Hello,

We sell, hire out and support assembly equipment for small electronics firms. They populate boards by hand today, in runs of 50 to 500, and need a desktop SMT pick and place machine. We would take 300 a year. Hire units get knocked about, and each one is serviced by a single travelling technician.

It must take 1.6 mm boards up to 400 x 320 mm. Parts run from 0402 chips to 20 mm square packages, up to 5 mm tall and 20 g, placed within 0.1 mm. We need 2,500 parts an hour on ordinary mixed boards.

Our customers own Yamaha CL pneumatic feeders, so please carry at least thirty 8 mm ones. Each is 15 mm wide and reaches 400 mm behind its nose. Tape runs 70 mm above the sole, the pick point is 20 mm behind the nose and the air port 46 mm. The 4 mm nose pins sit 14 mm above the sole; a 16 mm feeder has two, 16.3 mm apart. The clamp hooks under a 20 mm edge, 145 mm behind the nose. One JEDEC tray (body 315 x 135.9 mm) must be in reach too.

With feeders on, keep it within 1,350 mm wide, 1,200 deep, 650 high and 170 kg, because benches are shared. Supply is 220 V, 500 W at most, and air at 0.6 MPa through 8 mm tube.

The technician must reach the electronics alone, without dismantling the motion system, and lift no more than 150 N. An emergency stop must remove power from everything that moves, but the job on the computer must survive it.

Works cost should stay below EUR 4,500 without feeders. The maker is a sheet-metal and machining shop. There is no money for moulds or dies, and its press brake folds 1,250 mm at most.

Regards

---

**What the bench and the feeders dictate**

The feeders set the width. A 16 mm feeder has pins 16.3 mm apart, so that is the station pitch. I use 38 stations, 38 x 16.3 = 619 mm, which leaves room for wide feeders among the thirty narrow ones.

In depth, the feeders take 400 mm, a row of cameras about 80 and the board 320. If the table carried all this under a fixed head, it would be 800 mm deep and have to travel about 420, sweeping 1,220 mm. That exceeds the 1,200 allowed, and it shakes the feeders. So board and feeders stand still, and a gantry moves the head over them.

**Four nozzles, two lifting motors**

At 5 m/s² and 1 m/s, a move between feeders and board takes about 0.5 s. With one nozzle, a part needs two such moves, two strokes of 0.2 s and 0.2 s at a camera: 1.6 s, or 2,250 an hour. That is too slow. With four nozzles a round takes 2 x 0.5 + 8 x 0.2 + 6 short moves x 0.25 + 0.3 = 4.4 s, or about 3,270 an hour. Four upward cameras at the nozzles' 24 mm pitch inspect small parts together; a fifth sees large ones.

Four 42 mm motors side by side would need 168 mm, against a head plate 102 wide. Two motors fit. Each turns a rocker that pushes down one slide or its neighbour, and springs lift the slides again. The stroke is 12 mm, and the raised tips stand 11.5 above the board. A 5 mm part therefore passes over another 5 mm part with 1.5 to spare.

A return spring gives 5.6 N raised and 11.3 N at full stroke. The torque peaks 8 mm down, where 9.4 N acts at a lever of 12.7 mm: the motor needs about 0.12 N m of its 0.28 at speed. Hollow-shaft motors turn the nozzles directly. At 32 microsteps a step is 1.8/32 = 0.056 degrees, or 0.014 mm at the corner of a 20 mm part.

The 3.2 mm bore at -80 kPa pulls 8.04 mm² x 0.08 = 0.64 N. A 20 g part weighs 0.2 N, a margin of three.

**Belts, because of the cost**

A screw of 20 mm lead turns at 3,000 rpm for 1 m/s, where a stepper has little torque left. Servos would cure that, but the cost aim rules them out. Closed-loop steppers with 5 mm pitch belts need only 667 rpm on Y (90 mm a turn) and 800 rpm on X (75 mm a turn). With 1,000-line encoders a count is 90/4,000 = 0.023 mm on Y.

| Axis | Needed at 5 m/s² | Available at speed |
|---|---|---|
| Y, about 12 kg | 60 N | 157 N |
| X, about 4 kg | 20 N | 92 N |

The moving masses are estimates still to be weighed.

The Y rails are 830 mm apart, and driving one side alone would rack the beam. A second Y motor would need its own drive. Instead one motor turns a 10 mm cross shaft with a pulley at each end. With the head at the right, that side takes about 38 N of the 60. At 14.3 mm radius this twists 940 mm of shaft by 0.0068 rad, so the right side lags 0.10 mm while accelerating. It must settle before placing. Two bearings 41 mm apart in each riser take the overhung belt pull.

**A beam no higher than its rail needs**

The beam is a solid 6061 bar, 41 x 24 mm in section and 902 long. A 40 N head at mid-span bends the bar alone by 40 x 830³/(48 x 69,000 x 47,200) = 0.15 mm; the steel rail bolted to it reduces that. The nozzle tips are sprung by 2 mm, which absorbs the sag. The right end is doweled in a slot, so the rails alone set the span.

The gantry's three guides are bought size 20 units. The Y rails lie in grooves of milled risers, on posts doweled to the table. Urethane buffers and end sensors are there for a hired machine that is driven too far. The sensors trip at most 8.5 mm before the buffers, though, and braking takes 100 mm, so whether the buffers take 6 J has to be worked out.

**Plate for what must be true, sheet for the rest**

At 300 a year without moulds or dies, the chassis is mainly 2 mm DC01, laser cut, folded, welded and powder coated. Its widest fold is 1,036 mm, inside the brake's 1,250. Covers are 1.2 and 2 mm steel, and the head's cover is 1.5 mm aluminium. The table is 12 mm 6061 plate, skimmed on both faces and routed. Risers, beam, carriages and head plate are milled 6061. So are the two air manifolds: an extruded section would cost less, but may need a die, so they are solid bar with a gun-drilled gallery. The feeders' one is drilled 318 mm from each end, 47 times its 6.8 mm bore. Pins, sleeves and spacers are turned.

**Holding boards and feeding parts**

A fixed bar and a sprung jaw hold the board's edges on 3 mm ledges. The jaw follows a hand-set crossbar on four 8 mm rods, and opens to a 365 mm board. The datum ledge is 446 mm long.

The feeders' noses bear on a bar bored for their pins. Under their plate, 38 valves share one manifold. A light barrier 4 mm above the tape level sees a feeder that has lifted before the head reaches it. Spent tape falls through a 13.6 mm gap in front of the feeder plate onto a chute, and leaves through an open bay at the rear.

**Cables, air and stopping**

Cables and the head's air hose run through two drag chains, of 70 mm radius for Y and 56 for X. There are no brakes, and a gantry cut off at full speed would coast with about 6 J. So the emergency stop acts through a relay with a fixed delay. At once the motion board makes both gantry drives brake, which at 5 m/s² takes 1/5 = 0.2 s and 100 mm. After 0.5 s, whatever the drives have done, the relay opens a contactor that cuts both of them, the head's motors and ejectors, the feeder valves and the fan. The computer has its own 12 V supply and stays on. There are no mains outlets, because they would stay live after a stop, and no vibratory feeder, because it would need one.

**Opening it alone**

The supplies, drives, computer and motion board lie on a tray under the table. The technician parks the beam at the rear, removes four screws and swings the table up by 35 degrees on two rear hinges. I estimate 220 N m about the hinges. Two 400 N gas springs at a 182 mm lever give at least 146 N m when shut, and more as their gas is compressed. The handle is 719 mm from the hinge, so at most (220 - 146)/0.719 = 103 N remains, and feeders add some 15 N. The springs lock at full length.

**Order of assembly**

The chassis is welded and coated, then fitted with its electrics and gas springs. The table goes on with cameras, feeder plate, risers and rails already in place. Clamp, Y drive, beam and covers follow. The head is built on the bench and screwed to a saddle on its rail block, so it also comes off as a unit. Feeders go on last.

**Check against the brief**

- Board 400 x 320: met; 446 x 365, and all four nozzles reach all of it.
- Parts: 5 mm height met. 20 g is held against its weight; its grip at 5 m/s² and 0402 handling are to be tested. A 20 mm part turns on a 14.1 mm radius, so the next nozzle must be empty or hold a small part.
- 0.1 mm: to be tested. Shaft twist and belt stretch are the risks, and the stretch has yet to be calculated.
- 2,500 an hour: to be tested. The estimate needs all four nozzles at work. With four different nozzles fitted, a board of chips only drops to about 2,250. Nozzles are changed by hand, and such a board needs a second one for chips: 2 parts in 1 + 0.8 + 0.5 + 0.3 = 2.6 s, or about 2,770 an hour.
- Thirty feeders: met, 38 stations. The outermost station on each side is out of reach of one nozzle.
- JEDEC tray: met, though the two right-hand nozzles stop 4 and 28 mm short of its left edge. The large nozzle, drawn in the rightmost holder, must move to a left one.
- Size with feeders: met, 1,189 x 1,047 x 548 mm.
- Mass: met, 148 kg with feeders.
- 220 V: met. 500 W: to be tested. The supplies' outputs add up to 500 W, so their losses would exceed the limit if all ran full at once. The real draw has to be summed, and the drives' current limited if it is too high.
- Air: met, 0.6 MPa through an 8 mm fitting.
- Service by one person: access met; the handle force, about 120 N, is to be tested.
- Knocks in hire: not shown. Nothing holds the beam and head in transit; they need a transport lock, and the machine a shock test.
- Emergency stop: met. Everything that moves, fan and ejectors included, loses its power 0.5 s after the button is pressed, and the job survives. The parts in hand then drop. There are no brakes, so if a drive fails to brake, the gantry runs on until the cut, then coasts, with about 6 J at full speed, and may reach its buffers. That hazard stays open: the gantry needs a brake or a guard unless a risk assessment clears it.
- Cost: not costed; the parts list must be priced against EUR 4,500 before release. Belts, steppers, one Y motor and folded sheet serve it.
- Maker's limits: met. The widest fold is within the press brake's, and nothing needs a mould or a die. The manifolds' gun drilling may have to be bought in, and costs more than an extruded section.

design.py (build123d, millimetres) builds the pieces and their assembly, and ends with product, the parts list, where each made piece names the folder of its shop programs. Its other words: bodies: what moves as one, the first standing still; joins: how the copies of a body hold; joints: a tree, each at 0 in the pose drawn; stops: copies that meet at the end of a range; loops: pins that close a linkage; couples: gears, screws, belts and cables; followers: pushed along until they touch; springs: their two ends; cables: drawn only; order: each copy with the way it comes from, and how far; show: about six seconds of the product at work; slings: cloth or cord fast to two bodies; yearly: how many are made in a year; spec: the ratings, loads, sizes and flows of such a product; drives: what moves each axis; tools: tool points with their payload. Part 1 of 5:

FILE: design.py
"""Desktop pick and place machine: a belt-driven gantry that carries four nozzles over a fixed table.

Pieces that belong to one place are drawn about the datum of their unit (chassis, table, rail, beam or head); pieces that repeat, about their own.
Spans are (from, to). A side s is -1 at the left and +1 at the right; "out" is measured outward from that side's Y rail.
"""

import math
import re
from functools import cache

from build123d import *


UP, DOWN, FRONT, BACK, LEFT, RIGHT = (0, 0, 1), (0, 0, -1), (0, -1, 0), (0, 1, 0), (-1, 0, 0), (1, 0, 0)
SIDES = (-1, 1)
CUT = Mode.SUBTRACT

# ISO metric screws: pitch, clearance hole, counterbore, cap head, socket, hole of a self-clinching nut
PITCH = {2: 0.4, 2.5: 0.45, 3: 0.5, 4: 0.7, 5: 0.8, 6: 1, 8: 1.25}
CLEARANCE = {2: 2.4, 2.5: 2.9, 3: 3.4, 4: 4.5, 5: 5.5, 6: 6.6, 8: 9}
COUNTERBORE = {2: 4.3, 3: 6.2, 4: 7.6, 5: 9.5, 6: 11}
CAP_HEAD = {2: 3.8, 2.5: 4.5, 3: 5.5, 4: 7, 5: 8.5, 6: 10, 8: 13}
SOCKET = {2: 1.5, 2.5: 2, 3: 2.5, 4: 3, 5: 4, 6: 5, 8: 6}
COUNTERSUNK = {"ISO10642": 1.12, "ISO7046": 0.95}  # the head's radius, in diameters
CLINCH = {3: (4.2, 6.3, 1.5), 4: (5.4, 7.9, 2), 5: (6.4, 8.7, 2), 6: (8.7, 11, 4)}  # shank, body, height
DOWEL, DOWEL_SEAT, LEAD_IN, PRESS = 8, 7.98, 0.5, 0.015  # a dowel is pressed into its seat, and slips into the piece that it locates
SLIP = 0.05  # a locating groove or pocket is so much wider than what lies in it

# Chassis; its datum is on the floor, under the middle of the apron's nose
WALL, HALF_WIDTH, DEPTH = 2, 520, 826
INSIDE, BACK_Y = HALF_WIDTH - WALL, DEPTH - WALL
FLOOR_Z, TABLE_Z, TABLE_T = 34, 230, 12
FLOOR_TOP, RIM_Z = FLOOR_Z + WALL, TABLE_Z - TABLE_T
WALL_TOP = RIM_Z - 2 * WALL
APRON = [(78, TABLE_Z), (43, TABLE_Z), (-2, 168), (88, FLOOR_Z), (110, FLOOR_Z)]
APRON_BEND, RIM, RIM_Y = 6, 26, (113, 794)
LEDGE_Y, LEDGE_DROP = (72, 108), 26
BAY_X, BAY_Y = (-320, 372), 598  # the open bay for the feeders
STIFFENER_Y, STIFFENER_W, STIFFENER_H = (250, 464), 44, 16
FOOT, FOOT_X, FOOT_Y = (100, 80), 458, (170, 770)
TRIM, TRIM_T, TRIM_UP = (792, 13), 1.5, 12
STOP_X, START_X, BUTTON_DOWN, BUTTON_HOLE = 412, 469, 30, 22.3
FAN, FAN_BOLTS, FAN_AT, VENT_PITCH = 120, 105, (242, 138), 9
GAUGE_AT, GAUGE_WINDOW, REGULATOR_X = (682, 165), 34, -472
LOOM_AT, LOOM_HOLE = (-385, 159), (88, 44)
SLEEVE, SLEEVE_Y, SLEEVE_RUN, SLEEVE_BEND = (60, 13), (765, DEPTH + 36, 815), ((-395, 149), (-457, 262)), 25  # the loom's sleeve, from the hole up to the table
TIE_Y, TIE = 782, (4.8, 1.2)
AIR_AT, DRAIN_AT, PLATE_AT, PLATE = (-463, 169), (-464, 54), (-385, 86), (80, 55)
INLET_AT = (481, 162)
HINGE_X, HINGE_Z, HINGE_BOLTS, HINGE_T = (-377, 428), 211.5, 25, 5
HINGE_W, KNUCKLE_D, KNUCKLE_OUT, HINGE_PIN = 40, 11, 7, 5
SWITCH_AT, SWITCH_RECESS, SWITCH_DEPTH = (690, 135), 76, 18
PORT_AT, PORT, PORT_DEPTH = (415, 77), (170, 35), 12
BAY_HOLES, BAY_HOLE = [(-298, 90), (-298, 135)], 26
CHUTE, CHUTE_X = [(BAY_Y, 150), (BAY_Y, 120), (720, 50)], (-280, 340)
EARTH_AT, TABLE_EARTH_AT = [(440, y) for y in (618, 640, 662)], (400, 770)
LUG_T, TOOTH_T = 1, 0.5  # each earth lug lies between two toothed washers, on bare metal
EARTH_STACK = LUG_T + 2 * TOOTH_T

GAS_X, GAS_FOOT, GAS_HEAD = 481, (620, 80), (190, 195)  # the balls on the chassis and on the table
GAS_L, GAS_STROKE, GAS_ROD, GAS_TUBE, GAS_END, GAS_GUIDE, PISTON = 585, 250, 8, 18, 20, 10, (15, 8)
BALL, BALL_REACH, MOUNT_T, GAS_LUG, GAS_BRACKET = 10, 13, 3, (50, 20), (60, 15, 10)  # width, and how far they stand past the ball

# Electrics on their tray: middle, size
TRAY_X, TRAY_Y, TRAY_Z = (-470, 500), (180, 545), FLOOR_TOP + STIFFENER_H + WALL
UNITS = {"48 V supply": ((168, 252), (215, 115, 30)), "24 V supply": ((110, 375), (129, 97, 30)), "12 V supply": ((250, 368), (99, 82, 30)),
         "Y drive": ((-370, 436), (150, 97, 52)), "X drive": ((-370, 300), (118, 75, 34)), "Computer": ((416, PORT_AT[0]), (180, 186, 45)),
         "Mains filter": ((275, 494), (50, 44, 28)), "Mains terminals": ((189, 494), (60, 30, 24)), "Contactor": ((105, 494), (45, 58, 60)),
         "Stop relay": ((-150, 212), (100, 45, 115))}
PCB_T, STANDOFF_H = 1.6, 10
MOTION_BOARD, MOTION_AT = (140, 100), (-150, 380)

# Table; its datum is on its top face
TABLE_X, TABLE_Y = (-HALF_WIDTH, 508), (80, DEPTH)
NOTCH_X, NOTCH_Y = (-298, 350), 608
WORK_Z = 30  # boards, tapes and the tray's chips lie at this level
RAIL_X = {-1: -389, 1: 441}
RAIL_Z, SHOULDER = 105, 2  # each Y rail lies in a groove, and each carriage against the side of its block
RISER_W, RISER_Y, RISER_Z = 50, (92, DEPTH), (46, RAIL_Z + SHOULDER)
RISER_FACE = RISER_W / 2
POST_L, POST_Y, POST_PITCH, POST_BOLT_X = 60, (122, 786), 18, 17.5
RAIL_W, RAIL_H, RAIL_PITCH, RAIL_SEAT = 20, 17.5, 60, 9  # HGR20
BLOCK_W, BLOCK_H, WIPER_L = 44, 30, 11.75
X_BLOCK_L, X_BLOCK_BOLTS = 54, (36, 32)  # HGH20CA, without its wipers
Y_BLOCK_L, Y_BLOCK_BOLTS = 68.7, (50, 32)  # HGH20HA
Y_RAIL, Y_RAIL_HOLES, X_RAIL, X_RAIL_HOLES = (134, 814), 12, (-343, 395), 13
BUFFER_T, BUFFER_H, BUFFER_SEAT, BUFFER_BOLT_X = 12, 19, 12, 18
X_BUFFER, X_BUFFER_SEAT, X_BUFFER_BOLTS = (10, 24, 29), 21, 12  # its pad and its steel block are each so thick, wide and high
Y_RANGE, X_RANGE, STROKE = (-568, 7), (-8.5, 646.5), 12  # 3 past each end (10 at the front) the blocks meet their buffers, before anything else
BARRIER_OUT, BARRIER_Y, CABLE_HOLE_OUT = -14, 690, 34

# Belts: endless, HTD 5M, 15 wide. Only their backing is drawn, without teeth
BELT_PITCH, BELT_W, BELT_T, PINCH, PULLEY_W, HUB_L = 5, 15, 1.8, 0.2, 19, 8
Y_TEETH, X_TEETH, Y_BELT_L, X_BELT_L = 18, 15, 1455, 1790
Y_CENTRES, X_CENTRES = ((length - teeth * BELT_PITCH) / 2 for length, teeth in ((Y_BELT_L, Y_TEETH), (X_BELT_L, X_TEETH)))
Y_PULLEY_R, X_PULLEY_R = ((teeth * BELT_PITCH / math.pi - 1.14) / 2 for teeth in (Y_TEETH, X_TEETH))
SHAFT_BORE, SHAFT_Y, SHAFT_Z, SHAFT_X, FLAT, PLAY = 10, 783, 91, (-479, 500), 0.5, 0.03
SHAFT_D, IDLER_Y = SHAFT_BORE - PLAY, SHAFT_Y - Y_CENTRES
SHAFT_SEAT, SHAFT_BEARING_W = (22, 47), 6  # two bearings and their spacer lie in one bore of each riser, and take the overhung belt
IDLER_PLATE_Y, IDLER_PLATE_Z, IDLER_PLATE_T, IDLER_SLOT_Y, IDLER_SLOT_Z, SHIM = (95, 134), (48, 99), 6, (105, 125), 57, 1
PULLEY_OUT = RISER_FACE + IDLER_PLATE_T + SHIM
BELT_OUT = PULLEY_OUT + PULLEY_W / 2
TENSION_T, TENSION_Z, TENSION_BOLTS, TAKE_UP = 4, 68, (26, 44), 3
Y_MOTOR_PLATE_X, COUPLING_X = (-HALF_WIDTH, -500), (-497, -462)

# Limit sensors, 8 x 8 x 40: each sees steel 1.5 away, and trips 1.5 past an end of its axis
LIMIT_L, LIMIT_W, LIMIT_BOLTS, LIMIT_SPOT, LIMIT_GAP = 40, 8, (-14, 3), 16, 1.5

# Motors: frame, length, bolt square, pilot, pilot height, shaft, shaft length
Y_MOTOR, X_MOTOR = (86, 118, 69.6, 73, 2, 14, 38), (60, 82, 50, 36, 2, 8, 28)
Z_MOTOR, A_MOTOR = (42, 38, 31, 22, 2, 5, 18), (20, 30, 16, 15, 1.5, 5, 15)
Y_FLANGE, X_FLANGE, ENCODER_L = 10, 6, 27

# Rail covers and chain trough
SKIN, COVER_Z, COVER_FRONT = 1.2, (0.5, 120), (52, 83)
SKIRT_OUT, SKIRT_T, SKIRT_Z, SKIRT_BOLTS_Y, SKIRT_BOLT_Z = 64, 2, 15, (200, 450, 700), 58
ARCH_Y = {-1: (148, 725), 1: (165, 765)}
COVER_BOLTS_Y, COVER_BOLT_Z, PANEL_BOLT_Z, STRIP_Z = (187, 453, 716), {-1: 91, 1: 100}, 80, 89
TROUGH_X, TROUGH_Y, TROUGH_Z, TROUGH_FLOOR_END = (-HALF_WIDTH, RAIL_X[-1] - SKIRT_OUT - SKIRT_T), (150, 738), 70, 670
NOSE_FLANGE = 40

# Drag chains: width, height, bend radius, links in the loop, below it and above it
Y_CHAIN, X_CHAIN, CHAIN_WALL, CHAIN_END = (56, 24, 70, 8, 2, 11), (47, 18, 56, 9, 11, 18), 1.5, 22
Y_LOOP_Y, X_LOOP_X, X_CHAIN_Y = 452, 88, 91.5

# Board clamp, tray strips, cameras
CLAMP_X, BAR_L, BAR_W, CROSSBAR_L, BAR_UNDER = 78, 450, 18, 396, 10
FIXED_Y, JAW_Y, CROSSBAR_Y, ROD_STAND_Y, ROD_STAND_T = 537, 405, 373, 121, 14
ROD_D, ROD_Z, ROD_X, ROD_Y = 8, 20, (-168, -119, 119, 168), (113, 549)
LEDGE_W, JAW_PIN_X, JAW_PIN_D, JAW_PIN_HEAD = 3, 143.5, 6, (12, 5, 10)
BUSH, BUSH_SEAT, SHORT_BUSH = (15, 24), 12, (15, 17)  # ball bushes LM8UU and LM8SUU; the jaw opens by less than its ledge is wide
JAW_GAP = JAW_Y - CROSSBAR_Y - BAR_W
JAW_RANGE = (BUSH[1] - BUSH_SEAT - JAW_GAP, 1.5)  # from the bushes' ends to the pins' heads; as drawn, the springs press the jaw on the board
WORK_BOARD_X, CORNER_RELIEF = (-143, 110), 5  # the board's left edge lies in the fixed bar's datum corner
SUPPORT_BOLTS, SUPPORT_DISCS = [(-70, 489), (226, 489), (-70, 361), (226, 361)], [-119, 165, -18, 165]
SUPPORT_T, SUPPORT_H = 4, 8
SPARE_HOLES = [(78, 489), (78, 361), (-70, 232), (78, 232), (226, 232), (-120, 525), (78, 525), (276, 525), (401, 505), (401, 245)]
HANDLE_AT, HANDLE_SPAN = (CLAMP_X, 114), 120
CHIP_TRAY, CHIP_TRAY_TABS, CHIP_TRAY_AT = (135.9, 315, 7.6), (92.1, 322.6), (-225.5, 363.5)  # JEDEC tray: its body, and the size over its end tabs
STRIP_W, STRIP_L, STRIP_GAP, STRIP_H, STRIP_BOLT_PITCH, STRIP_RELIEF = 21, 330, 111, 28, 110, 7
STRIP_LEDGE = WORK_Z + 2 - CHIP_TRAY[2]
HOUSING_H, GLASS_T = 28, 2
BIG_CAMERA_AT, BIG_HOUSING, BANK_AT, BANK_HOUSING = (-183, 571), (70, 70), (-81, 581), (130, 50)
LIGHT_BOARD, LIGHT_Z, LIGHT_BOLT_X, WINDOW_D = (110, 34), 14, 50, 14
HANGER_X, HANGER_Y, HANGER_Z, HANGER_LEG, HANGER_BOLTS, CAMERA_SEAT = (-238, -2), (554, 594), (-84, -72), 16, 24, 2
CAMERA, LENS = 22, (14, 22)
REJECT_AT, REJECT, REJECT_WALL = (51, 581), (130, 48, 26), 3

# Feeder bank, for Yamaha CL type feeders
STATIONS, STATION_PITCH, BANK_X = 38, 16.3, 26
STATION_X = [BANK_X + (k - (STATIONS - 1) / 2) * STATION_PITCH for k in range(STATIONS)]
FEEDER_Z, FEEDER_PLATE_T, FEEDER_PLATE_Y, HANGER_W = -40, 20, (624, 783), 18
NOSE_Y, STOP_REBATE, AIR_PORT_Y, LATCH_Y, LATCH_GROOVE, PIN_Z = 638, 1, 684, 763, (16, 1), 14
PICK_Y = NOSE_Y + 20
# Spent tape leaves the feeders' noses, is turned down by the guide, and falls between table and feeder plate onto the chute
GUIDE_X, GUIDE_FACE, GUIDE_BOLT_X, GUIDE_BOLT_Y = (-288, 340), NOTCH_Y + 2 * SKIN, (-270, 140, 322), 601
GUIDE = [(GUIDE_BOLT_Y - 7, -TABLE_T - SKIN), (GUIDE_FACE, -TABLE_T - SKIN), (GUIDE_FACE, 16), (NOSE_Y - 10, WORK_Z), (NOSE_Y + 2, WORK_Z + 3.5)]
NARROW_STATIONS, WIDE_STATIONS, BLUE_HANDLES = range(6, 34), (34, 36), (0, 1, 6, 7, 12, 13)
NARROW_FEEDER, WIDE_FEEDER = (15, (0,), 146), (28, (-STATION_PITCH / 2, STATION_PITCH / 2), 176)  # width, pins, height
MANIFOLD, GALLERY_Y, GALLERY_D, OUTLET_Y, VALVE_BOLTS_Y = (36, 20), 24, 6.8, 16, (5, 32)  # solid bar
MANIFOLD_L, MANIFOLD_Z = 636, FEEDER_Z - FEEDER_PLATE_T
PORT_SEAL, PORT_SEAT = (4, 1.5), (6.8, 1.2)  # O-rings squeezed by a fifth
FEEDER_BOARD, FEEDER_BOARD_Y, SPACER_L = (306, 44), 750, 8

# Beam; its datum is where its front face meets the top of the Y blocks
BEAM_Y, BEAM_W, BEAM_Z, BEAM_OUT = 763, 41, (4, 28), 36
X_RAIL_Z, X_LEDGE, Y_BLOCK_Y = 16, 1.5, -5
BEAM_BOLTS_AT, BEAM_DOWEL_AT, SPAN_PLAY = ((4, 9), (-12, 33), (19, 33)), (4, 23), 1  # the right dowel stands in a slot, so that the rails alone set the span
CARRIAGE_OUT, CARRIAGE_Y, CARRIAGE_T = (-24, 55.8), (-75, BEAM_W), 10
ARM, ARM_Y, ARM_BOLTS, GRIP_T = (30, 32), -37, (21, 12), 5
ARM_DROP = RAIL_Z + BLOCK_H - SHAFT_Z - Y_PULLEY_R
X_BELT_Y, X_BELT_Z = -BLOCK_H + BELT_T + X_PULLEY_R, 49
X_MOTOR_OUT = 6
X_IDLER_OUT = X_CENTRES - X_MOTOR_OUT - (RAIL_X[1] - RAIL_X[-1])
STAND_Y, STAND_LEG, STAND_Z = (-60, 27), 13, (61, 69)
IDLER_BLOCK_OUT, IDLER_BLOCK_W, IDLER_BLOCK_BOLTS = (-22, 28), 20, (-15.5, -6.5)
BOX = [(BEAM_W + SKIN, 1), (BEAM_W + SKIN, 71), (-63, 71), (-85, 63), (-85, 1)]
SHELF_T, SHELF_X, SHELF_BACK, SHELF_Z, SHELF_PITCH = 1.5, (-334, 414), 123, 12, 47.5
BRACKET_T, BRACKET_Y = 3, (50, 116)
BRACKET_FOOT_X, BRACKET_FOOT_T = (-364, -336), 8

# Head
HEAD_X, HEAD_HALF, PLATE_T, PLATE_Z = -293, 51, 10, (-66, 126)
SADDLE, SADDLE_R, SADDLE_BOLTS = (64, 48, 6), 6.5, ((-24, 0), (24, 0), (0, -16), (0, 16))  # these screws lie between the slides: the head comes off as a unit
NOZZLE_X, NOZZLE_Y, TIP_Z = (-36, -12, 12, 36), -24, -109.5
# Nozzles are changed by hand. Tip and bore; at -80 kPa these lift 6 g, 0.3 g (from 0402 chips), 2 g and 20 g, with a margin of three
NOZZLES = {"Wide nozzle": (3.5, 1.7), "Fine nozzle": (0.7, 0.4), "Nozzle": (1.5, 1), "Large nozzle": (5, 3.2)}
Z_RAIL, Z_RAIL_H, Z_RAIL_HOLES, Z_BLOCK_Z, Z_BLOCK_H, Z_BLOCK_BOLTS = (-64, -24), 4.8, (-59, -44, -29), -37, 8, (12, 8)  # MGN7C
Z_RAIL_W, Z_GROOVE = 7, 1
SLIDE_W, SLIDE_T, FOOT_Z, STEM_W = 22, 6, (-63, -59), 10
SLIDE_Y = (Z_GROOVE - Z_BLOCK_H - SLIDE_T, Z_GROOVE - Z_BLOCK_H)
PUSH_Y, PUSH_D, PUSH_HEAD = SLIDE_Y[0] + SLIDE_T / 2, 4, (11, 3, 9)  # diameter, height, across flats
STOP_BAR_Z, STOP_BAR_W = (43, 50), 17
ROCKER_X, ROCKER_Z, ROCKER_R, ROCKER_Y, ROLLER_D = (-24, 24), 84, 15, (-7.5, -1), 10
ROCKER_SWING = round(math.degrees(math.asin(STROKE / ROCKER_R)), 1)
Z_SPRING = dict(wire=0.7, outer=8, active_coils=13, free_length=38, fitted_length=ROCKER_Z - ROLLER_D / 2 - PUSH_HEAD[1] - STOP_BAR_Z[1])
JAW_SPRING = dict(wire=0.8, outer=9, active_coils=5, free_length=19, fitted_length=JAW_GAP)
SEAL_Z, SEAL_FLANGE, SEAL_H, HOLDER_D, HOLDER_Z, HOLDER_SCREW_Z = FOOT_Z[1] + A_MOTOR[1], 4, 15, 10, (-90, -64), -68
SEAL_BORE, SPIGOT, SPIGOT_PLAY = (A_MOTOR[5] + PLAY, 10), (12, 1.4), 0.2  # the spigot floats in the motor's back, so that the shaft centres the bush
DECK_T, DECK_Z, DECK_BACK, DECK_DROP = 2, 108, 203, 88
HEAD_BOARD, HEAD_BOARD_Y = (92, 80), 58
EJECTOR_X, EJECTOR_Y, HEAD_MANIFOLD_L = (-19.5, -6.5, 6.5, 19.5), 164, 66
EYE_Y, EYE_CLAMP_Z, EYE_CABLE_Z, EYE_LIGHT, SLIT = 23, (-54, -46), -34, (24, 8), 3.4  # the clamp passes over the cross shaft
HOOD_T = 1.5
HOOD = [(120, 141), (96, 141), (80, 167), (-23, 167), (-42, 154), (-63, 82), (-40, 44), (-40, -74)]
TAIL = [(219, 126), (219, 167), (160, 167), (145, 141), HOOD[0]]
HEAD_SIDE_UNDER = [(9.5, -74), (9.5, 59), (172, 59)]


def facing(point, way, across=None):
    """A place at point whose z axis looks along way."""
    return Location(Plane(origin=point, z_dir=way, x_dir=across or (UP if way[0] else RIGHT)))


def spot(frame, *point):
    return (frame * Pos(*point)).position


def mid(span):
    return (span[0] + span[1]) / 2


def about(middle, size):
    return (middle - size / 2, middle + size / 2)


def out(s, distance):
    return RAIL_X[s] + s * distance


def grid(across, along, middle=(0, 0)):
    """The corners of a bolt rectangle."""
    return [(middle[0] + i * across / 2, middle[1] + j * along / 2) for i in SIDES for j in SIDES]


def chain_pitch(chain):
    return 2 * chain[2] * math.sin(math.pi / 2 / chain[3])


def chain_bolts(chain, upper):
    """The two holes of a chain's lower or upper end bracket, on the bracket's top."""
    width, height, radius, _, below, above = chain
    x = -chain_pitch(chain) * (above if upper else below) - CHAIN_END + 7
    return [(x, j * (width / 2 - 8), (radius if upper else -radius) - height / 2 + CHAIN_WALL) for j in SIDES]


# Datums of the units, and the places of pieces that repeat
CHASSIS = Pos()
TABLE = Pos(0, 0, TABLE_Z)
RAIL = {s: TABLE * Pos(RAIL_X[s], 0, 0) for s in SIDES}
BEAM = TABLE * Pos(0, BEAM_Y, RAIL_Z + BLOCK_H)
CARRIAGE = {s: BEAM * Pos(RAIL_X[s], 0, 0) for s in SIDES}
HEAD = BEAM * Pos(HEAD_X, -BLOCK_H - PLATE_T, X_RAIL_Z)
SPINDLES = [HEAD * Pos(x, 0, 0) for x in NOZZLE_X]
Z_WAYS = [spindle * Pos(0, Z_GROOVE, 0) for spindle in SPINDLES]
ROCKERS = [HEAD * Pos(x, 0, ROCKER_Z) for x in ROCKER_X]

SLOPE = (Vector(0, *APRON[1]) - Vector(0, *APRON[2])).normalized()
CHIN = (Vector(0, *APRON[2]) - Vector(0, *APRON[3])).normalized()
SLOPE_OUT, CHIN_OUT = (tuple(Vector(RIGHT).cross(way)) for way in (SLOPE, CHIN))
STOP_PLACE, START_PLACE = (facing(Vector(x, *APRON[1]) - SLOPE * BUTTON_DOWN, SLOPE_OUT) for x in (STOP_X, START_X))
TRIM_PLACE = facing(Vector(0, *APRON[3]) + CHIN * TRIM_UP, CHIN_OUT)
LEAN = math.atan2(COVER_FRONT[1] - COVER_FRONT[0], COVER_Z[1])
COVER_FACE = Plane(origin=(0, COVER_FRONT[0], 0), x_dir=RIGHT, z_dir=(0, math.sin(LEAN), math.cos(LEAN)))
FEET = [Pos(s * FOOT_X, y, 0) for s in SIDES for y in FOOT_Y]
FAN_PLACE = facing((-INSIDE, *FAN_AT), RIGHT)
REGULATOR = Pos(REGULATOR_X, *GAUGE_AT)
SWITCH_PLACE = facing((INSIDE - SWITCH_DEPTH, *SWITCH_AT), RIGHT, BACK)
PORT_PLACE = facing((INSIDE, *PORT_AT), RIGHT, BACK)
UNIT = {name: Pos(*middle, TRAY_Z) for name, (middle, _) in UNITS.items()}
GAS_RUN = Vector(0, *GAS_HEAD) - Vector(0, *GAS_FOOT)
GAS_LUGS, GAS_BRACKETS = ([Pos(s * GAS_X, *ball) * Rot(0, 0, 90 - 90 * s) for s in SIDES] for ball in (GAS_FOOT, GAS_HEAD))
GAS_RODS, GAS_TUBES = ([facing((s * GAS_X, *ball), tuple(GAS_RUN * way), (s * way, 0, 0)) for s in SIDES] for ball, way in ((GAS_FOOT, 1), (GAS_HEAD, -1)))
BALL_STUDS = [mount * facing((0, 0, 0), way) for lug, bracket in zip(GAS_LUGS, GAS_BRACKETS) for mount, way in ((lug, RIGHT), (bracket, LEFT))]
EARTH_PLACES = [*(Pos(x, y, FLOOR_TOP) for x, y in EARTH_AT), facing((*TABLE_EARTH_AT, RIM_Z), DOWN)]
TIE_PLACE = Pos(SLEEVE_RUN[0][0], TIE_Y, SLEEVE_RUN[0][1] - SLEEVE[1] / 2)
MOTION_PLACE = Pos(*MOTION_AT, TRAY_Z - WALL + STANDOFF_H)


def leaning(z, behind):
    """(y, z) on a line that lies so far behind the covers' leaning fronts."""
    return (COVER_FRONT[0] + z * math.tan(LEAN) + behind / math.cos(LEAN), z)


def on_back(x, z):
    return facing((x, DEPTH, z), BACK, LEFT)


def hinge_angle(length):
    """The angle at the table's hinge between the two balls of a gas spring that is so long."""
    foot, head = (math.dist(ball, (DEPTH + KNUCKLE_OUT, HINGE_Z)) for ball in (GAS_FOOT, GAS_HEAD))
    return math.degrees(math.acos((foot**2 + head**2 - length**2) / (2 * foot * head)))


TABLE_SWING = round(hinge_angle(GAS_L) - hinge_angle(GAS_RUN.length), 2)
HINGES = [on_back(x, HINGE_Z) for x in HINGE_X]
POSTS = [RAIL[s] * Pos(0, y, RISER_Z[0] / 2) * Rot(0, 90 + 90 * s, 0) for s in SIDES for y in POST_Y]
Y_RAILS = [RAIL[s] * Pos(0, mid(Y_RAIL), RAIL_Z) * Rot(0, 0, 90) for s in SIDES]
Y_BLOCKS = [RAIL[s] * Pos(0, BEAM_Y + Y_BLOCK_Y, RAIL_Z) * Rot(0, 0, 90) for s in SIDES]
X_RAIL_PLACE, X_BLOCK = (BEAM * facing((x, 0, X_RAIL_Z), FRONT) for x in (mid(X_RAIL), HEAD_X))
Y_BUFFER_Y = (Y_RAIL[0] - BUFFER_T / 2, Y_RAIL[1] + BUFFER_T / 2)
X_BUFFERS = [BEAM * facing((x, 0, X_RAIL_Z + (X_BUFFER[1] - RAIL_W) / 2), FRONT, (s, 0, 0)) for s, x in zip(SIDES, X_RAIL)]
SADDLE_PLACE = X_BLOCK * Pos(0, 0, BLOCK_H)
Y_MOTOR_PLACE = TABLE * facing((Y_MOTOR_PLATE_X[0], SHAFT_Y, SHAFT_Z), RIGHT)
X_MOTOR_PLACE = BEAM * facing((out(-1, X_MOTOR_OUT), X_BELT_Y, STAND_Z[1]), DOWN, BACK)
Y_PULLEYS, Y_IDLERS = ([TABLE * facing((out(s, PULLEY_OUT), y, SHAFT_Z), (s, 0, 0)) for s in SIDES] for y in (SHAFT_Y, IDLER_Y))
X_PULLEY, X_IDLER = (BEAM * Pos(x, X_BELT_Y, X_BELT_Z - PULLEY_W / 2) for x in (out(-1, X_MOTOR_OUT), out(1, X_IDLER_OUT)))
IDLERS = [*Y_IDLERS, X_IDLER]
SHAFT_BEARINGS = [TABLE * facing((out(s, RISER_FACE - depth), SHAFT_Y, SHAFT_Z), (s, 0, 0)) for s in SIDES for depth in (SHAFT_SEAT[1], SHAFT_BEARING_W)]
IDLER_BEARINGS = [idler * Pos(0, 0, z) for idler in IDLERS for z in (0, PULLEY_W - 4)]
IDLER_PLATES = [TABLE * facing((out(s, RISER_FACE + IDLER_PLATE_T / 2), 0, 0), RIGHT, BACK) for s in SIDES]
TENSION_PLATES = [*(TABLE * facing((out(s, RISER_FACE + IDLER_PLATE_T / 2), RISER_Y[0], TENSION_Z), FRONT, (-s, 0, 0)) for s in SIDES),
                  BEAM * facing((out(1, BEAM_OUT), X_BELT_Y, mid((CARRIAGE_T, BEAM_Z[1]))), RIGHT, BACK)]
LIMIT_Z = SHAFT_Z + Y_PULLEY_R - GRIP_T - LIMIT_GAP - LIMIT_W / 2  # the Y sensors see the left belt grip, the X sensors the head's rail block
Y_LIMITS = [TABLE * facing((out(-1, RISER_FACE), BEAM_Y + ARM_Y + end + j * (ARM[1] / 2 + LIMIT_GAP - LIMIT_SPOT), LIMIT_Z), LEFT, (0, j, 0)) for j, end in zip(SIDES, Y_RANGE)]
X_LIMITS = [BEAM * facing((HEAD_X + end + s * (X_BLOCK_L / 2 + LIMIT_GAP), LIMIT_L / 2 - 3, BEAM_Z[1]), UP, FRONT) for s, end in zip(SIDES, X_RANGE)]
BARRIERS = [TABLE * Pos(out(s, BARRIER_OUT), BARRIER_Y, 0) * Rot(0, 0, 90 + 90 * s) for s in SIDES]
ARMS = [BEAM * Pos(out(s, BELT_OUT), ARM_Y, -ARM_DROP) for s in SIDES]
Y_CHAIN_PLACE = TABLE * Pos(mid(TROUGH_X), Y_LOOP_Y, TROUGH_Z + SKIN + Y_CHAIN[1] / 2 + Y_CHAIN[2]) * Rot(0, 0, -90)
X_CHAIN_PLACE = BEAM * Pos(X_LOOP_X, X_CHAIN_Y, SHELF_Z + X_CHAIN[1] / 2 + X_CHAIN[2])
BRACKET_Z = TROUGH_Z + SKIN + 2 * Y_CHAIN[2] - RAIL_Z - BLOCK_H
BRACKET = [(-514, BRACKET_Z - BRACKET_T), (-446, BRACKET_Z - BRACKET_T), (-385, SHELF_Z), (BRACKET_FOOT_X[1], SHELF_Z)]
CLAMP = TABLE * Pos(CLAMP_X, 0, 0)
FIXED_BAR, JAW, CROSSBAR = (CLAMP * Pos(0, y, 0) for y in (FIXED_Y, JAW_Y, CROSSBAR_Y))
SUPPORTS = [TABLE * Pos(disc, y, 0) * Rot(0, 0, 180 * (disc > x)) for (x, y), disc in zip(SUPPORT_BOLTS, SUPPORT_DISCS)]
STRIPS = [TABLE * Pos(*CHIP_TRAY_AT, 0) * Rot(0, 0, turn) * Pos(STRIP_GAP / 2, 0, 0) for turn in (180, 0)]
BIG_PLACE, BANK_PLACE = (TABLE * Pos(*at, 0) for at in (BIG_CAMERA_AT, BANK_AT))
HANGER_LEGS = [TABLE * Pos(x, mid(HANGER_Y), HANGER_Z[1]) for x in HANGER_X]
UP_CAMERAS = [place * Pos(0, 0, HANGER_Z[1] - CAMERA_SEAT) for place in (BIG_PLACE, *(BANK_PLACE * Pos(x, 0, 0) for x in NOZZLE_X))]
EYE = HEAD * facing((0, EYE_Y, EYE_CLAMP_Z[1] + CAMERA), DOWN, FRONT)
FEEDER_PLATE = TABLE * Pos(BANK_X, 0, FEEDER_Z)
FEEDER_HANGER_X = (NOTCH_X[0] - HANGER_W / 2, NOTCH_X[1] + HANGER_W / 2)
NARROW_FEEDERS = [TABLE * Pos(STATION_X[k], NOSE_Y, FEEDER_Z) for k in NARROW_STATIONS]
WIDE_FEEDERS = [TABLE * Pos(STATION_X[k] + STATION_PITCH / 2, NOSE_Y, FEEDER_Z) for k in WIDE_STATIONS]
FEEDER_MANIFOLD = TABLE * Pos(BANK_X, AIR_PORT_Y - OUTLET_Y, MANIFOLD_Z) * Rot(0, 180, 0)
VALVES = [FEEDER_MANIFOLD * Pos(BANK_X - x, 0, MANIFOLD[1]) for x in STATION_X]
FEEDER_BOARDS = [TABLE * Pos(STATION_X[k], FEEDER_BOARD_Y, FEEDER_Z - FEEDER_PLATE_T - SPACER_L) * Rot(0, 180, 0) for k in (9, 28)]
HEAD_MANIFOLD = HEAD * Pos(0, EJECTOR_Y, DECK_Z)
EJECTORS = [HEAD_MANIFOLD * Pos(x, 0, MANIFOLD[1]) for x in EJECTOR_X]
HEAD_BOARD_PLACE = HEAD * Pos(0, HEAD_BOARD_Y, DECK_Z - DECK_T + STANDOFF_H)
Z_MOTORS = [rocker * facing((0, PLATE_T, 0), FRONT, DOWN) for rocker in ROCKERS]
A_MOTORS = [spindle * facing((0, NOZZLE_Y, FOOT_Z[1]), DOWN, FRONT) for spindle in SPINDLES]
ROLLERS = [rocker * facing((i * ROCKER_R, PUSH_Y + 2, 0), FRONT) for rocker in ROCKERS for i in SIDES]
FORK_Z = 17  # from a rocker's axis up to its slot sensor


def board_holes(size):
    """Mounting holes of a circuit board, 4 in from its edges."""
    return grid(size[0] - 8, size[1] - 8)


# Sockets on the circuit boards and the computer, from the middle of each
MOTION_SOCKETS = {"supply": (48, -41), "motor supply": (32, -41), "stop": (16, -43), "contactor": (1, -43), "fan": (-12, -43), "X drive": (-63, -22), "Y drive": (-63, 4),
                  "computer": (62, -6), "Y front": (-52, 43), "Y rear": (-39, 43), "X left": (-26, 43), "X right": (-13, 43), "emitter": (0, 43), "receiver": (13, 43),
                  "head": (30, 43), "feeders": (50, 43), "ring light": (63, 27), "bank light": (63, 15)}
HEAD_SOCKETS = {"Z1": (-32, -35), "A1": (-19.2, -35), "A2": (-6.4, -35), "A3": (6.4, -35), "A4": (19.2, -35), "Z2": (32, -35), "fork 1": (-41, -20), "fork 2": (41, -20),
                "light": (-41, -6), "bus": (-27, 35), "valve 1": (-8, 35), "valve 2": (3, 35), "valve 3": (14, 35), "valve 4": (25, 35)}
SOCKET_PITCH = 15.5
FEEDER_SOCKETS = {**{f"valve {k + 1}": ((9 - k) * SOCKET_PITCH, -17) for k in range(19)}, "bus": (132, 17)}
FEEDER_BOARD_HOLES = board_holes(FEEDER_BOARD) + [(i * 3.5 * SOCKET_PITCH, 4 - FEEDER_BOARD[1] / 2) for i in SIDES]
LIGHT_SOCKET = (-50, 11)
COMPUTER_SOCKETS, SOCKET_DEPTH = [(14 * k - 56, 28) for k in range(9)], 6  # on its inner side: the 12 V terminal, then eight USB


# ---------------------------------------------------------------- features

PLANES = {"x": (Plane.YZ, RIGHT), "y": (Plane.XZ, BACK), "z": (Plane.XY, UP)}


def outline(points):
    """A sketch through corners (u, v), or (u, v, radius) where they are rounded."""
    corners, turns = [Vector(p[0], p[1]) for p in points], []
    for k, (corner, point) in enumerate(zip(corners, points)):
        back, ahead = (corners[k - 1] - corner).normalized(), (corners[(k + 1) % len(points)] - corner).normalized()
        radius, half = point[2] if len(point) > 2 else 0, math.radians(back.get_angle(ahead)) / 2
        leg, crown = radius / math.tan(half), radius / math.sin(half) - radius
        turns.append((corner + back * leg, corner + (back + ahead).normalized() * crown if radius else None, corner + ahead * leg))
    with BuildSketch(mode=Mode.PRIVATE) as sketch:
        with BuildLine():
            for (start, crown, end), following in zip(turns, turns[1:] + turns[:1]):
                if crown is not None:
                    ThreePointArc(start, crown, end)
                if (following[0] - end).length > 1e-6:
                    Line(end, following[0])
        make_face()
    return sketch.sketch


def bent(points, t, r=None):
    """The section of a bent sheet: the points lie on one face, the metal to the left of their run; r is the inside radius."""
    r, corners = r or t, [Vector(*p) for p in points]
    left = [Vector(0, 0, 1).cross(b - a).normalized() for a, b in zip(corners, corners[1:])]
    near, far = [], []
    for corner, m, n in zip(corners, left[:1] + left, left + left[-1:]):
        turn, other = m.cross(n).Z, corner + (m + n) * (t / (1 + m.dot(n)))
        radii = (0, 0) if abs(turn) < 1e-9 else (r + t, r) if turn > 0 else (r, r + t)
        near.append((corner.X, corner.Y, radii[0]))
        far.append((other.X, other.Y, radii[1]))
    return outline(near + far[::-1])


def pattern(places, shape, *sizes, **options):
    """A sketch of one shape at each of the places."""
    with BuildSketch(mode=Mode.PRIVATE) as sketch:
        with Locations(*places):
            shape(*sizes, **options)
    return sketch.sketch


def pad(axis, sketch, span, mode=Mode.ADD):
    """Extrudes a sketch over span along "x" (drawn in y, z), "y" (x, z), "z" (x, y) or the normal of a plane."""
    plane, way = PLANES[axis] if isinstance(axis, str) else (axis, axis.z_dir)
    extrude(Pos(Vector(way) * min(span)) * (plane * sketch), amount=abs(span[1] - span[0]), dir=way, mode=mode)


def block(xs, ys, zs, r=0, axis="z", mode=Mode.ADD):
    """Extrudes a rectangle along axis, with corners of radius r."""
    (us, vs), span = {"x": ((ys, zs), xs), "y": ((xs, zs), ys), "z": ((xs, ys), zs)}[axis]
    pad(axis, outline([(us[i], vs[j], r) for i, j in ((0, 0), (1, 0), (1, 1), (0, 1))]), span, mode)


def rounds(axis, centres, d, span, mode=Mode.ADD):
    pad(axis, pattern(centres, Circle, d / 2), span, mode)


def turned(profile, places=(Location(),), mode=Mode.ADD):
    """Revolves a half section (radius, z) about z, at each of the places."""
    with BuildPart(mode=Mode.PRIVATE) as tool:
        revolve(Plane.XZ * outline(profile), Axis.Z)
    add([place * tool.part.solid() for place in places], mode=mode)


def seats(places, d, depth, through=False):
    """Fitting bores with a lead-in, each sunk from its place along -z."""
    floor = [(d / 2, LEAD_IN - depth), (d / 2 + LEAD_IN, -depth)] if through else [(d / 2, -depth)]
    turned([(0, 0), (d / 2 + LEAD_IN, 0), (d / 2, -LEAD_IN), *floor, (0, -depth)], places, CUT)


def tapped(places, d, depth):
    """Blind threads, each sunk from its place along -z, over two more pitches of core hole."""
    core = GALLERY_D / 2 if d == 8 else (d - PITCH[d]) / 2
    turned([(0, 0), (d / 2, 0), (d / 2, -depth), (core, -depth), (core, -depth - 2 * PITCH[d]), (0, -depth - 2 * PITCH[d])], places, CUT)


# ---------------------------------------------------------------- fixings

LABELS = {"ISO4762": "Cap screw", "ISO7380": "Button screw", "ISO10642": "Countersunk screw", "ISO7046": "Cross screw", "ISO7045": "Pan screw",
          "ISO4026": "Set screw", "ISO4032": "Nut", "ISO2338": "Dowel", "CLINCH": "Clinch nut", "STANDOFF": "Standoff", "STUD": "Stud", "RIVET": "Rivet"}
STANDARD = {}  # the places of each standard part


class Fixings:
    """Like standard parts that do one job. Each stands at a point of a frame, and looks along way."""

    def __init__(self, name, frames, way=UP, points=((0, 0, 0),)):
        self.name, (self.kind, size) = name, name.split()
        self.d, self.length = (*map(float, re.findall(r"[\d.]+", size)), 0)[:2]
        self.places = [frame * facing(point, way) for frame in (frames if isinstance(frames, list) else [frames]) for point in points]
        known = STANDARD.setdefault(name, [])
        self.copies = [f"{LABELS[self.kind]} {size}-{len(known) + k + 1}" for k in range(len(self.places))]
        known += self.places

    def seen_from(self, datum, down=0):
        return [datum.inverse() * place * Pos(0, 0, -down) for place in self.places]

    def clear(self, datum, sink=0):
        """Clearance holes in the piece that stands at datum; with sink, counterbored that far above the head's seat."""
        r = CLEARANCE[self.d] / 2
        if self.kind in COUNTERSUNK:
            top = COUNTERSUNK[self.kind] * self.d
            head = [(0, 0), (top, 0), (r, r - top)]
        else:
            head = [(0, sink), (COUNTERBORE[self.d] / 2, sink), (COUNTERBORE[self.d] / 2, 0), (r, 0)] if sink else [(0, 0), (r, 0)]
        turned([*head, (r, -self.length), (0, -self.length)], self.seen_from(datum), CUT)

    def tap(self, datum, through=0, spare=0):
        """Their threads: two pitches and what is to spare past the tip, or through so much more metal."""
        if through:
            self.bore(datum, self.d, (-self.length - through, 0))
        else:
            tapped(self.seen_from(datum), self.d, self.length + spare + 2 * PITCH[self.d])

    def bore(self, datum, d, span):
        turned([(0, span[0]), (d / 2, span[0]), (d / 2, span[1]), (0, span[1])], self.seen_from(datum), CUT)

    def press_holes(self, datum, t=WALL):
        """The holes in sheet that clinch nuts, standoffs and studs are pressed into."""
        self.bore(datum, self.d if self.kind == "STUD" else CLINCH[self.d][0], (-t, 0) if self.kind == "CLINCH" else (0, t))

    def behind(self, name, grip, way=DOWN):
        """Nuts or standoffs in line with these, grip under the seat."""
        return Fixings(name, self.places, way, [(0, 0, -grip)])

    def share(self, k, parts):
        count = len(self.copies) // parts
        return self.copies[k * count:(k + 1) * count]


def level(points, z):
    return [(x, y, z) for x, y in points]


def unit_bolts(name):
    """Supplies take screws from below; the other units have an ear at each end."""
    length, width, _ = UNITS[name][1]
    return grid(length - 40, width - 40) if "supply" in name else grid(length - 30, width + 12) if name == "Computer" else [(i * (length / 2 + 6), 0) for i in SIDES]


def set_screws(pulley, radii):
    """Places for a pulley's two set screws, a quarter turn apart; their tips bear on the shaft at radii."""
    return [pulley * Rot(0, 0, 90 * k) * facing((r + 5, 0, PULLEY_W + HUB_L / 2), RIGHT) for k, r in enumerate(radii)]


SUPPLIES = [name for name in UNITS if "supply" in name]
EARED = [name for name in UNITS if name not in SUPPLIES]

FOOT_SCREWS = Fixings("ISO4762 M8x16", FEET, UP, [(0, 0, FLOOR_TOP)])
TRIM_STUDS = Fixings("STUD M3x8", TRIM_PLACE, DOWN, [(x, 0, TRIM_T) for x in (-360, 0, 360)])
TRIM_NUTS = TRIM_STUDS.behind("ISO4032 M3", -TRIM_T - WALL, UP)
EARTH_STUDS = Fixings("STUD M4x12", CHASSIS, UP, level(EARTH_AT, FLOOR_Z))
EARTH_NUTS = EARTH_STUDS.behind("ISO4032 M4", -WALL - EARTH_STACK, UP)
EARTH_SCREW = Fixings("ISO4762 M4x8", EARTH_PLACES[-1], UP, [(0, 0, EARTH_STACK)])
BALL_NUTS = Fixings("ISO4032 M8", BALL_STUDS, UP, [(0, 0, BALL_REACH + MOUNT_T)])
FAN_SCREWS = Fixings("ISO7380 M4x10", FAN_PLACE, DOWN, level(grid(FAN_BOLTS, FAN_BOLTS), -WALL))
INLET_SCREWS = Fixings("ISO7046 M3x8", on_back(*INLET_AT), UP, [(i * 20, 0, 3) for i in SIDES])  # IEC 60320 C14
INLET_NUTS = INLET_SCREWS.behind("CLINCH M3", 3 + WALL)
PLATE_RIVETS = Fixings("RIVET 3x3", on_back(*PLATE_AT), UP, level(grid(PLATE[0] - 10, PLATE[1] - 10), 1))
HINGE_SCREWS, LID_SCREWS = (Fixings("ISO7046 M5x12", HINGES, UP, [(i * HINGE_BOLTS / 2, j * HINGE_BOLTS / 2, HINGE_T) for i in SIDES]) for j in SIDES)
HINGE_NUTS = HINGE_SCREWS.behind("CLINCH M5", HINGE_T + WALL)
SWITCH_SCREWS = Fixings("ISO7380 M4x10", SWITCH_PLACE, UP, [(i * 18, 0, 2) for i in SIDES])
KNOB_SCREW = Fixings("ISO7045 M3x16", SWITCH_PLACE, UP, [(0, 0, 21)])
REGULATOR_SCREWS = Fixings("ISO4762 M4x8", REGULATOR, RIGHT, [(20 + WALL, j * 13, 0) for j in SIDES])
STAY_STUDS = Fixings("STUD M4x12", CHASSIS, UP, [(REGULATOR_X + 40, GAUGE_AT[0] + j * 13, FLOOR_Z) for j in SIDES])
STAY_NUTS = STAY_STUDS.behind("ISO4032 M4", -2 * WALL, UP)
TRAY_SCREWS = Fixings("ISO4762 M4x8", CHASSIS, UP, [(x, y, TRAY_Z) for y in STIFFENER_Y for x in (-455, 0, 312)])
SUPPLY_SCREWS = Fixings("ISO4762 M4x6", [UNIT[name] * Pos(x, y, -WALL) for name in SUPPLIES for x, y in unit_bolts(name)], DOWN)
UNIT_SCREWS = Fixings("ISO4762 M4x6", [UNIT[name] * Pos(x, y, WALL) for name in EARED for x, y in unit_bolts(name)])
TRAY_NUTS, UNIT_NUTS = (screws.behind("CLINCH M4", 2 * WALL) for screws in (TRAY_SCREWS, UNIT_SCREWS))
MOTION_SCREWS = Fixings("ISO4762 M3x6", MOTION_PLACE, UP, level(board_holes(MOTION_BOARD), PCB_T))
MOTION_STANDOFFS = MOTION_SCREWS.behind("STANDOFF M3x10", PCB_T + STANDOFF_H, UP)

TABLE_SCREWS = Fixings("ISO4762 M6x12", TABLE, UP, level([(-291, 93), (342, 93), (-354, 810), (403, 810)], -6.5))
TABLE_NUTS = TABLE_SCREWS.behind("CLINCH M6", TABLE_T - 6.5 + WALL)
GAS_SCREWS = Fixings("ISO4762 M6x16", GAS_BRACKETS, UP, [(1, j * (GAS_BRACKET[0] / 2 - 10), TABLE_Z - GAS_HEAD[1] - 6.5) for j in SIDES])
GAS_NUTS = GAS_SCREWS.behind("CLINCH M6", TABLE_T - 6.5 + MOUNT_T)
POST_BOLTS = Fixings("ISO4762 M6x100", [*RAIL.values()], UP, [(i * POST_BOLT_X, y + POST_PITCH, 90) for y in POST_Y for i in SIDES])
FOOT_DOWELS, HEAD_DOWELS = (Fixings("ISO2338 8x20", [*RAIL.values()], UP, [(0, y - POST_PITCH, z - 10) for y in POST_Y]) for z in (0, RISER_Z[0]))
Y_RAIL_SCREWS = Fixings("ISO4762 M5x20", Y_RAILS, UP, [((k - (Y_RAIL_HOLES - 1) / 2) * RAIL_PITCH, 0, RAIL_SEAT) for k in range(Y_RAIL_HOLES)])
Y_BUFFER_SCREWS = Fixings("ISO4762 M4x20", [*RAIL.values()], UP, [(i * BUFFER_BOLT_X, y, RISER_Z[1] + BUFFER_SEAT) for y in Y_BUFFER_Y for i in SIDES])
MOTOR_PLATE_SCREWS = Fixings("ISO10642 M6x25", TABLE, DOWN, [(mid(Y_MOTOR_PLATE_X), SHAFT_Y + j * 28, -TABLE_T) for j in SIDES])
MOTOR_PLATE_DOWEL = Fixings("ISO2338 8x20", TABLE, UP, [(mid(Y_MOTOR_PLATE_X), SHAFT_Y, -10)])
Y_MOTOR_SCREWS = Fixings("ISO4762 M5x20", Y_MOTOR_PLACE, DOWN, level(grid(Y_MOTOR[2], Y_MOTOR[2]), -Y_FLANGE))
Y_PULLEY_SCREWS = Fixings("ISO4026 M4x5", set_screws(Y_PULLEYS[0], (SHAFT_BORE / 2 - FLAT, SHAFT_D / 2)) + set_screws(Y_PULLEYS[1], (SHAFT_D / 2, SHAFT_D / 2)))
Y_AXLES = Fixings("ISO4762 M5x25", Y_IDLERS, UP, [(0, 0, PULLEY_W)])
IDLER_PLATE_SCREWS = Fixings("ISO4762 M4x14", [TABLE * facing((out(s, RISER_FACE + IDLER_PLATE_T), y, IDLER_SLOT_Z), (s, 0, 0)) for s in SIDES for y in IDLER_SLOT_Y])
Y_LUG_SCREWS, X_LUG_SCREWS = (Fixings("ISO4762 M4x10", plates, UP, [(x, 0, TENSION_T) for x in TENSION_BOLTS]) for plates in (TENSION_PLATES[:2], TENSION_PLATES[2:]))
Y_TENSION_SCREWS = Fixings("ISO4762 M3x16", TENSION_PLATES[:2], UP, [(0, 0, TENSION_T)])
Y_LIMIT_SCREWS, X_LIMIT_SCREWS = (Fixings("ISO7380 M3x12", limits, UP, [(x, 0, LIMIT_W) for x in LIMIT_BOLTS]) for limits in (Y_LIMITS, X_LIMITS))
BARRIER_SCREWS = Fixings("ISO4762 M3x8", BARRIERS, UP, [(0, j * 16, 2) for j in SIDES])
COVER_SCREWS = {s: Fixings("ISO7380 M3x8", RAIL[s], (-s, 0, 0), [(-s * (RISER_FACE + SKIN), y, z) for y, z in (
    *((y, COVER_BOLT_Z[s]) for y in COVER_BOLTS_Y), (POST_Y[0] - POST_PITCH, 62), (POST_Y[0] - POST_PITCH, RISER_Z[0] / 2))]) for s in SIDES}
PANEL_SCREWS = Fixings("ISO7380 M3x8", RAIL[1], LEFT, [(-RISER_FACE - SKIN, y, PANEL_BOLT_Z) for y in COVER_BOLTS_Y])
SKIRT_SCREWS = {s: Fixings("ISO4762 M4x50", RAIL[s], (s, 0, 0), [(s * (SKIRT_OUT + SKIRT_T), y, SKIRT_BOLT_Z) for y in SKIRT_BOLTS_Y]) for s in SIDES}
TROUGH_SCREWS, NOSE_SCREWS = (Fixings("ISO7380 M3x5", RAIL[-1], RIGHT, [(-SKIRT_OUT, y, z) for y, z in points])
                              for points in ([(y, 105) for y in SKIRT_BOLTS_Y], [leaning(z, NOSE_FLANGE - 12) for z in (105, 30)]))
TROUGH_NUTS, NOSE_NUTS = (screws.behind("CLINCH M3", SKIRT_T + SKIN) for screws in (TROUGH_SCREWS, NOSE_SCREWS))
TROUGH_CHAIN_SCREWS, BRACKET_CHAIN_SCREWS = (Fixings(name, Y_CHAIN_PLACE, UP, chain_bolts(Y_CHAIN, upper)) for name, upper in (("ISO7380 M4x6", False), ("ISO7380 M4x8", True)))
SHELF_CHAIN_SCREWS, DECK_CHAIN_SCREWS = (Fixings("ISO7380 M4x6", X_CHAIN_PLACE, UP, chain_bolts(X_CHAIN, upper)) for upper in (False, True))

TROUGH_CHAIN_NUTS, BRACKET_CHAIN_NUTS, SHELF_CHAIN_NUTS, DECK_CHAIN_NUTS = (screws.behind("CLINCH M4", CHAIN_WALL + t) for screws, t in (
    (TROUGH_CHAIN_SCREWS, SKIN), (BRACKET_CHAIN_SCREWS, BRACKET_T), (SHELF_CHAIN_SCREWS, SHELF_T), (DECK_CHAIN_SCREWS, DECK_T)))

FIXED_BAR_SCREWS = Fixings("ISO4762 M5x30", FIXED_BAR, UP, [(i * CROSSBAR_L / 2, BAR_W / 2 + 1, WORK_Z - 9) for i in (-1, 0, 1)])
ROD_STAND_SCREWS = Fixings("ISO4762 M5x16", CLAMP, UP, [(x + i * 16, ROD_STAND_Y, 6) for x in ROD_X for i in SIDES])  # SK8
SUPPORT_SCREWS = Fixings("ISO7380 M4x12", TABLE, UP, level(SUPPORT_BOLTS, SUPPORT_T))
HANDLE_SCREWS = Fixings("ISO4762 M5x20", TABLE, DOWN, [(HANDLE_AT[0] + i * HANDLE_SPAN / 2, HANDLE_AT[1], -TABLE_T) for i in SIDES])
STRIP_SCREWS = Fixings("ISO4762 M4x25", STRIPS, UP, [(6.5, j * STRIP_BOLT_PITCH, 17) for j in (-1, 0, 1)])
BIG_SCREWS, BANK_SCREWS = (Fixings("ISO4762 M3x30", place, UP, level(grid(size[0] - 9, size[1] - 9), HOUSING_H - 4)) for place, size in ((BIG_PLACE, BIG_HOUSING), (BANK_PLACE, BANK_HOUSING)))
LIGHT_SCREWS = Fixings("ISO4762 M3x8", BANK_PLACE, UP, [(i * LIGHT_BOLT_X, 0, LIGHT_Z + PCB_T) for i in SIDES])
HANGER_SCREWS = Fixings("ISO4762 M5x80", HANGER_LEGS, DOWN, [(0, j * HANGER_BOLTS / 2, HANGER_Z[0] - HANGER_Z[1]) for j in SIDES])
CAMERA_SCREWS = Fixings("ISO4762 M3x14", UP_CAMERAS, DOWN, [(i * 7, 0, HANGER_Z[0] - HANGER_Z[1] + CAMERA_SEAT) for i in SIDES])
GUIDE_SCREWS = Fixings("ISO4762 M4x10", TABLE, UP, [(x, GUIDE_BOLT_Y, -5.5) for x in GUIDE_BOLT_X])
GUIDE_NUTS = GUIDE_SCREWS.behind("CLINCH M4", TABLE_T - 5.5 + SKIN)
FEEDER_BOLTS = Fixings("ISO4762 M6x50", TABLE, UP, [(x, y, -6.5) for x in FEEDER_HANGER_X for y in (650, 767)])
FEEDER_STOP_SCREWS = Fixings("ISO4762 M4x35", FEEDER_PLATE, UP, [(k * 9 * STATION_PITCH, mid((FEEDER_PLATE_Y[0], NOSE_Y)), -TABLE_T - FEEDER_Z - 4.5) for k in range(-2, 3)])
MANIFOLD_SCREWS = Fixings("ISO4762 M4x25", FEEDER_PLATE, UP, [(k * 9 * STATION_PITCH, AIR_PORT_Y - 5, -4.5) for k in range(-2, 3)])
FEEDER_BOARD_SCREWS = Fixings("ISO4762 M3x16", FEEDER_BOARDS, UP, level(FEEDER_BOARD_HOLES, PCB_T))

Y_BLOCK_SCREWS = Fixings("ISO4762 M5x10", Y_BLOCKS, UP, level(grid(*Y_BLOCK_BOLTS), BLOCK_H + 5))
ARM_SCREWS = Fixings("ISO4762 M3x45", ARMS, UP, level(grid(*ARM_BOLTS), ARM_DROP + CARRIAGE_T))
BEAM_BOLTS = Fixings("ISO4762 M6x20", BEAM, UP, [(out(s, x), y, BEAM_Z[1] - 6.5) for s in SIDES for x, y in BEAM_BOLTS_AT])
BEAM_DOWELS = Fixings("ISO2338 8x16", BEAM, UP, [(out(s, BEAM_DOWEL_AT[0]), BEAM_DOWEL_AT[1], 2) for s in SIDES])
X_RAIL_SCREWS = Fixings("ISO4762 M5x20", X_RAIL_PLACE, UP, [((k - (X_RAIL_HOLES - 1) / 2) * RAIL_PITCH, 0, RAIL_SEAT) for k in range(X_RAIL_HOLES)])
X_BUFFER_SCREWS = Fixings("ISO4762 M4x30", X_BUFFERS, UP, [(1.5 * X_BUFFER[0], j * X_BUFFER_BOLTS / 2, X_BUFFER_SEAT) for j in SIDES])
STAND_FRONT_SCREWS, STAND_REAR_SCREWS = (Fixings(name, BEAM, UP, [(out(-1, X_MOTOR_OUT) + i * 19, y, STAND_Z[1] - 7) for i in SIDES])
                                         for name, y in (("ISO4762 M5x60", STAND_Y[0] + STAND_LEG / 2), ("ISO4762 M5x45", STAND_Y[1] - STAND_LEG / 2)))
X_MOTOR_SCREWS = Fixings("ISO4762 M4x14", X_MOTOR_PLACE, DOWN, level(grid(X_MOTOR[2], X_MOTOR[2]), -X_FLANGE))
X_PULLEY_SCREWS = Fixings("ISO4026 M4x5", set_screws(X_PULLEY, (X_MOTOR[5] / 2 - FLAT, X_MOTOR[5] / 2)))
X_AXLE = Fixings("ISO4762 M5x30", X_IDLER, UP, [(0, 0, PULLEY_W)])
IDLER_BLOCK_TOP = X_BELT_Z - PULLEY_W / 2 - SHIM
IDLER_BLOCK_SCREWS = Fixings("ISO4762 M4x35", CARRIAGE[1], UP, [(x, X_BELT_Y, IDLER_BLOCK_TOP) for x in IDLER_BLOCK_BOLTS])
X_TENSION_SCREW = Fixings("ISO4762 M3x20", TENSION_PLATES[2:], UP, [(0, 0, TENSION_T)])
BOX_SCREWS = {s: Fixings("ISO7380 M3x8", [CARRIAGE[s] * facing((s * x, y, 5.5), way) for x, y, way in (
    *((CARRIAGE_OUT[1] + SKIN, y, (s, 0, 0)) for y in (-64, 22)), (4, BOX[0][0], BACK))]) for s in SIDES}
SHELF_SCREWS = Fixings("ISO7380 M4x10", BEAM, BACK, [(BANK_X + k * 165, BEAM_W + SHELF_T, 22) for k in range(-2, 3)])
BRACKET_FOOT_SCREWS = Fixings("ISO4762 M5x20", BEAM, BACK, [(mid(BRACKET_FOOT_X) + i * 7, BEAM_W + BRACKET_FOOT_T, 20) for i in SIDES])
BRACKET_SCREWS = Fixings("ISO7380 M4x10", BEAM, UP, [(BRACKET_FOOT_X[1] - 9, y, SHELF_Z + BRACKET_T) for y in (BRACKET_Y[0] + 10, BRACKET_Y[1] - 8)])

X_BLOCK_SCREWS = Fixings("ISO10642 M5x10", SADDLE_PLACE, UP, level(grid(*X_BLOCK_BOLTS), SADDLE[2]))
SADDLE_SCREWS = Fixings("ISO4762 M4x8", HEAD, FRONT, [(x, 0, z) for x, z in SADDLE_BOLTS])
X_GRIP_SCREWS = Fixings("ISO4762 M4x16", HEAD, BACK, [(i * 12, PLATE_T + 8, mid(STOP_BAR_Z)) for i in SIDES])
Z_RAIL_SCREWS = Fixings("ISO4762 M2x8", Z_WAYS, FRONT, [(0, -2.5, z) for z in Z_RAIL_HOLES])
SLIDE_SCREWS = Fixings("ISO4762 M2x6", SPINDLES, FRONT, [(x, SLIDE_Y[0] + 2.2, z) for x, z in grid(*Z_BLOCK_BOLTS, (0, Z_BLOCK_Z))])
A_MOTOR_SCREWS = Fixings("ISO4762 M2x6", A_MOTORS, UP, level(grid(A_MOTOR[2], A_MOTOR[2]), FOOT_Z[1] - FOOT_Z[0]))
SEAL_BOLTS = [(i * A_MOTOR[2] / 2, i * A_MOTOR[2] / 2) for i in SIDES]
SEAL_SCREWS = Fixings("ISO4762 M2x6", A_MOTORS, DOWN, level(SEAL_BOLTS, -A_MOTOR[1] - SEAL_FLANGE))
HOLDER_SCREWS = Fixings("ISO4026 M2.5x3", SPINDLES, FRONT, [(0, NOZZLE_Y - A_MOTOR[5] / 2 + FLAT - 3, HOLDER_SCREW_Z)])
STOP_BAR_SCREWS = Fixings("ISO4762 M3x25", HEAD, FRONT, [(x, -STOP_BAR_W, mid(STOP_BAR_Z)) for x in ROCKER_X])
Z_MOTOR_SCREWS = Fixings("ISO4762 M3x10", Z_MOTORS, UP, level(grid(Z_MOTOR[2], Z_MOTOR[2]), PLATE_T - 3.5))
ROCKER_SCREWS = Fixings("ISO4026 M3x4", ROCKERS, DOWN, [(0, mid(ROCKER_Y), -Z_MOTOR[5] / 2 + FLAT - 4)])
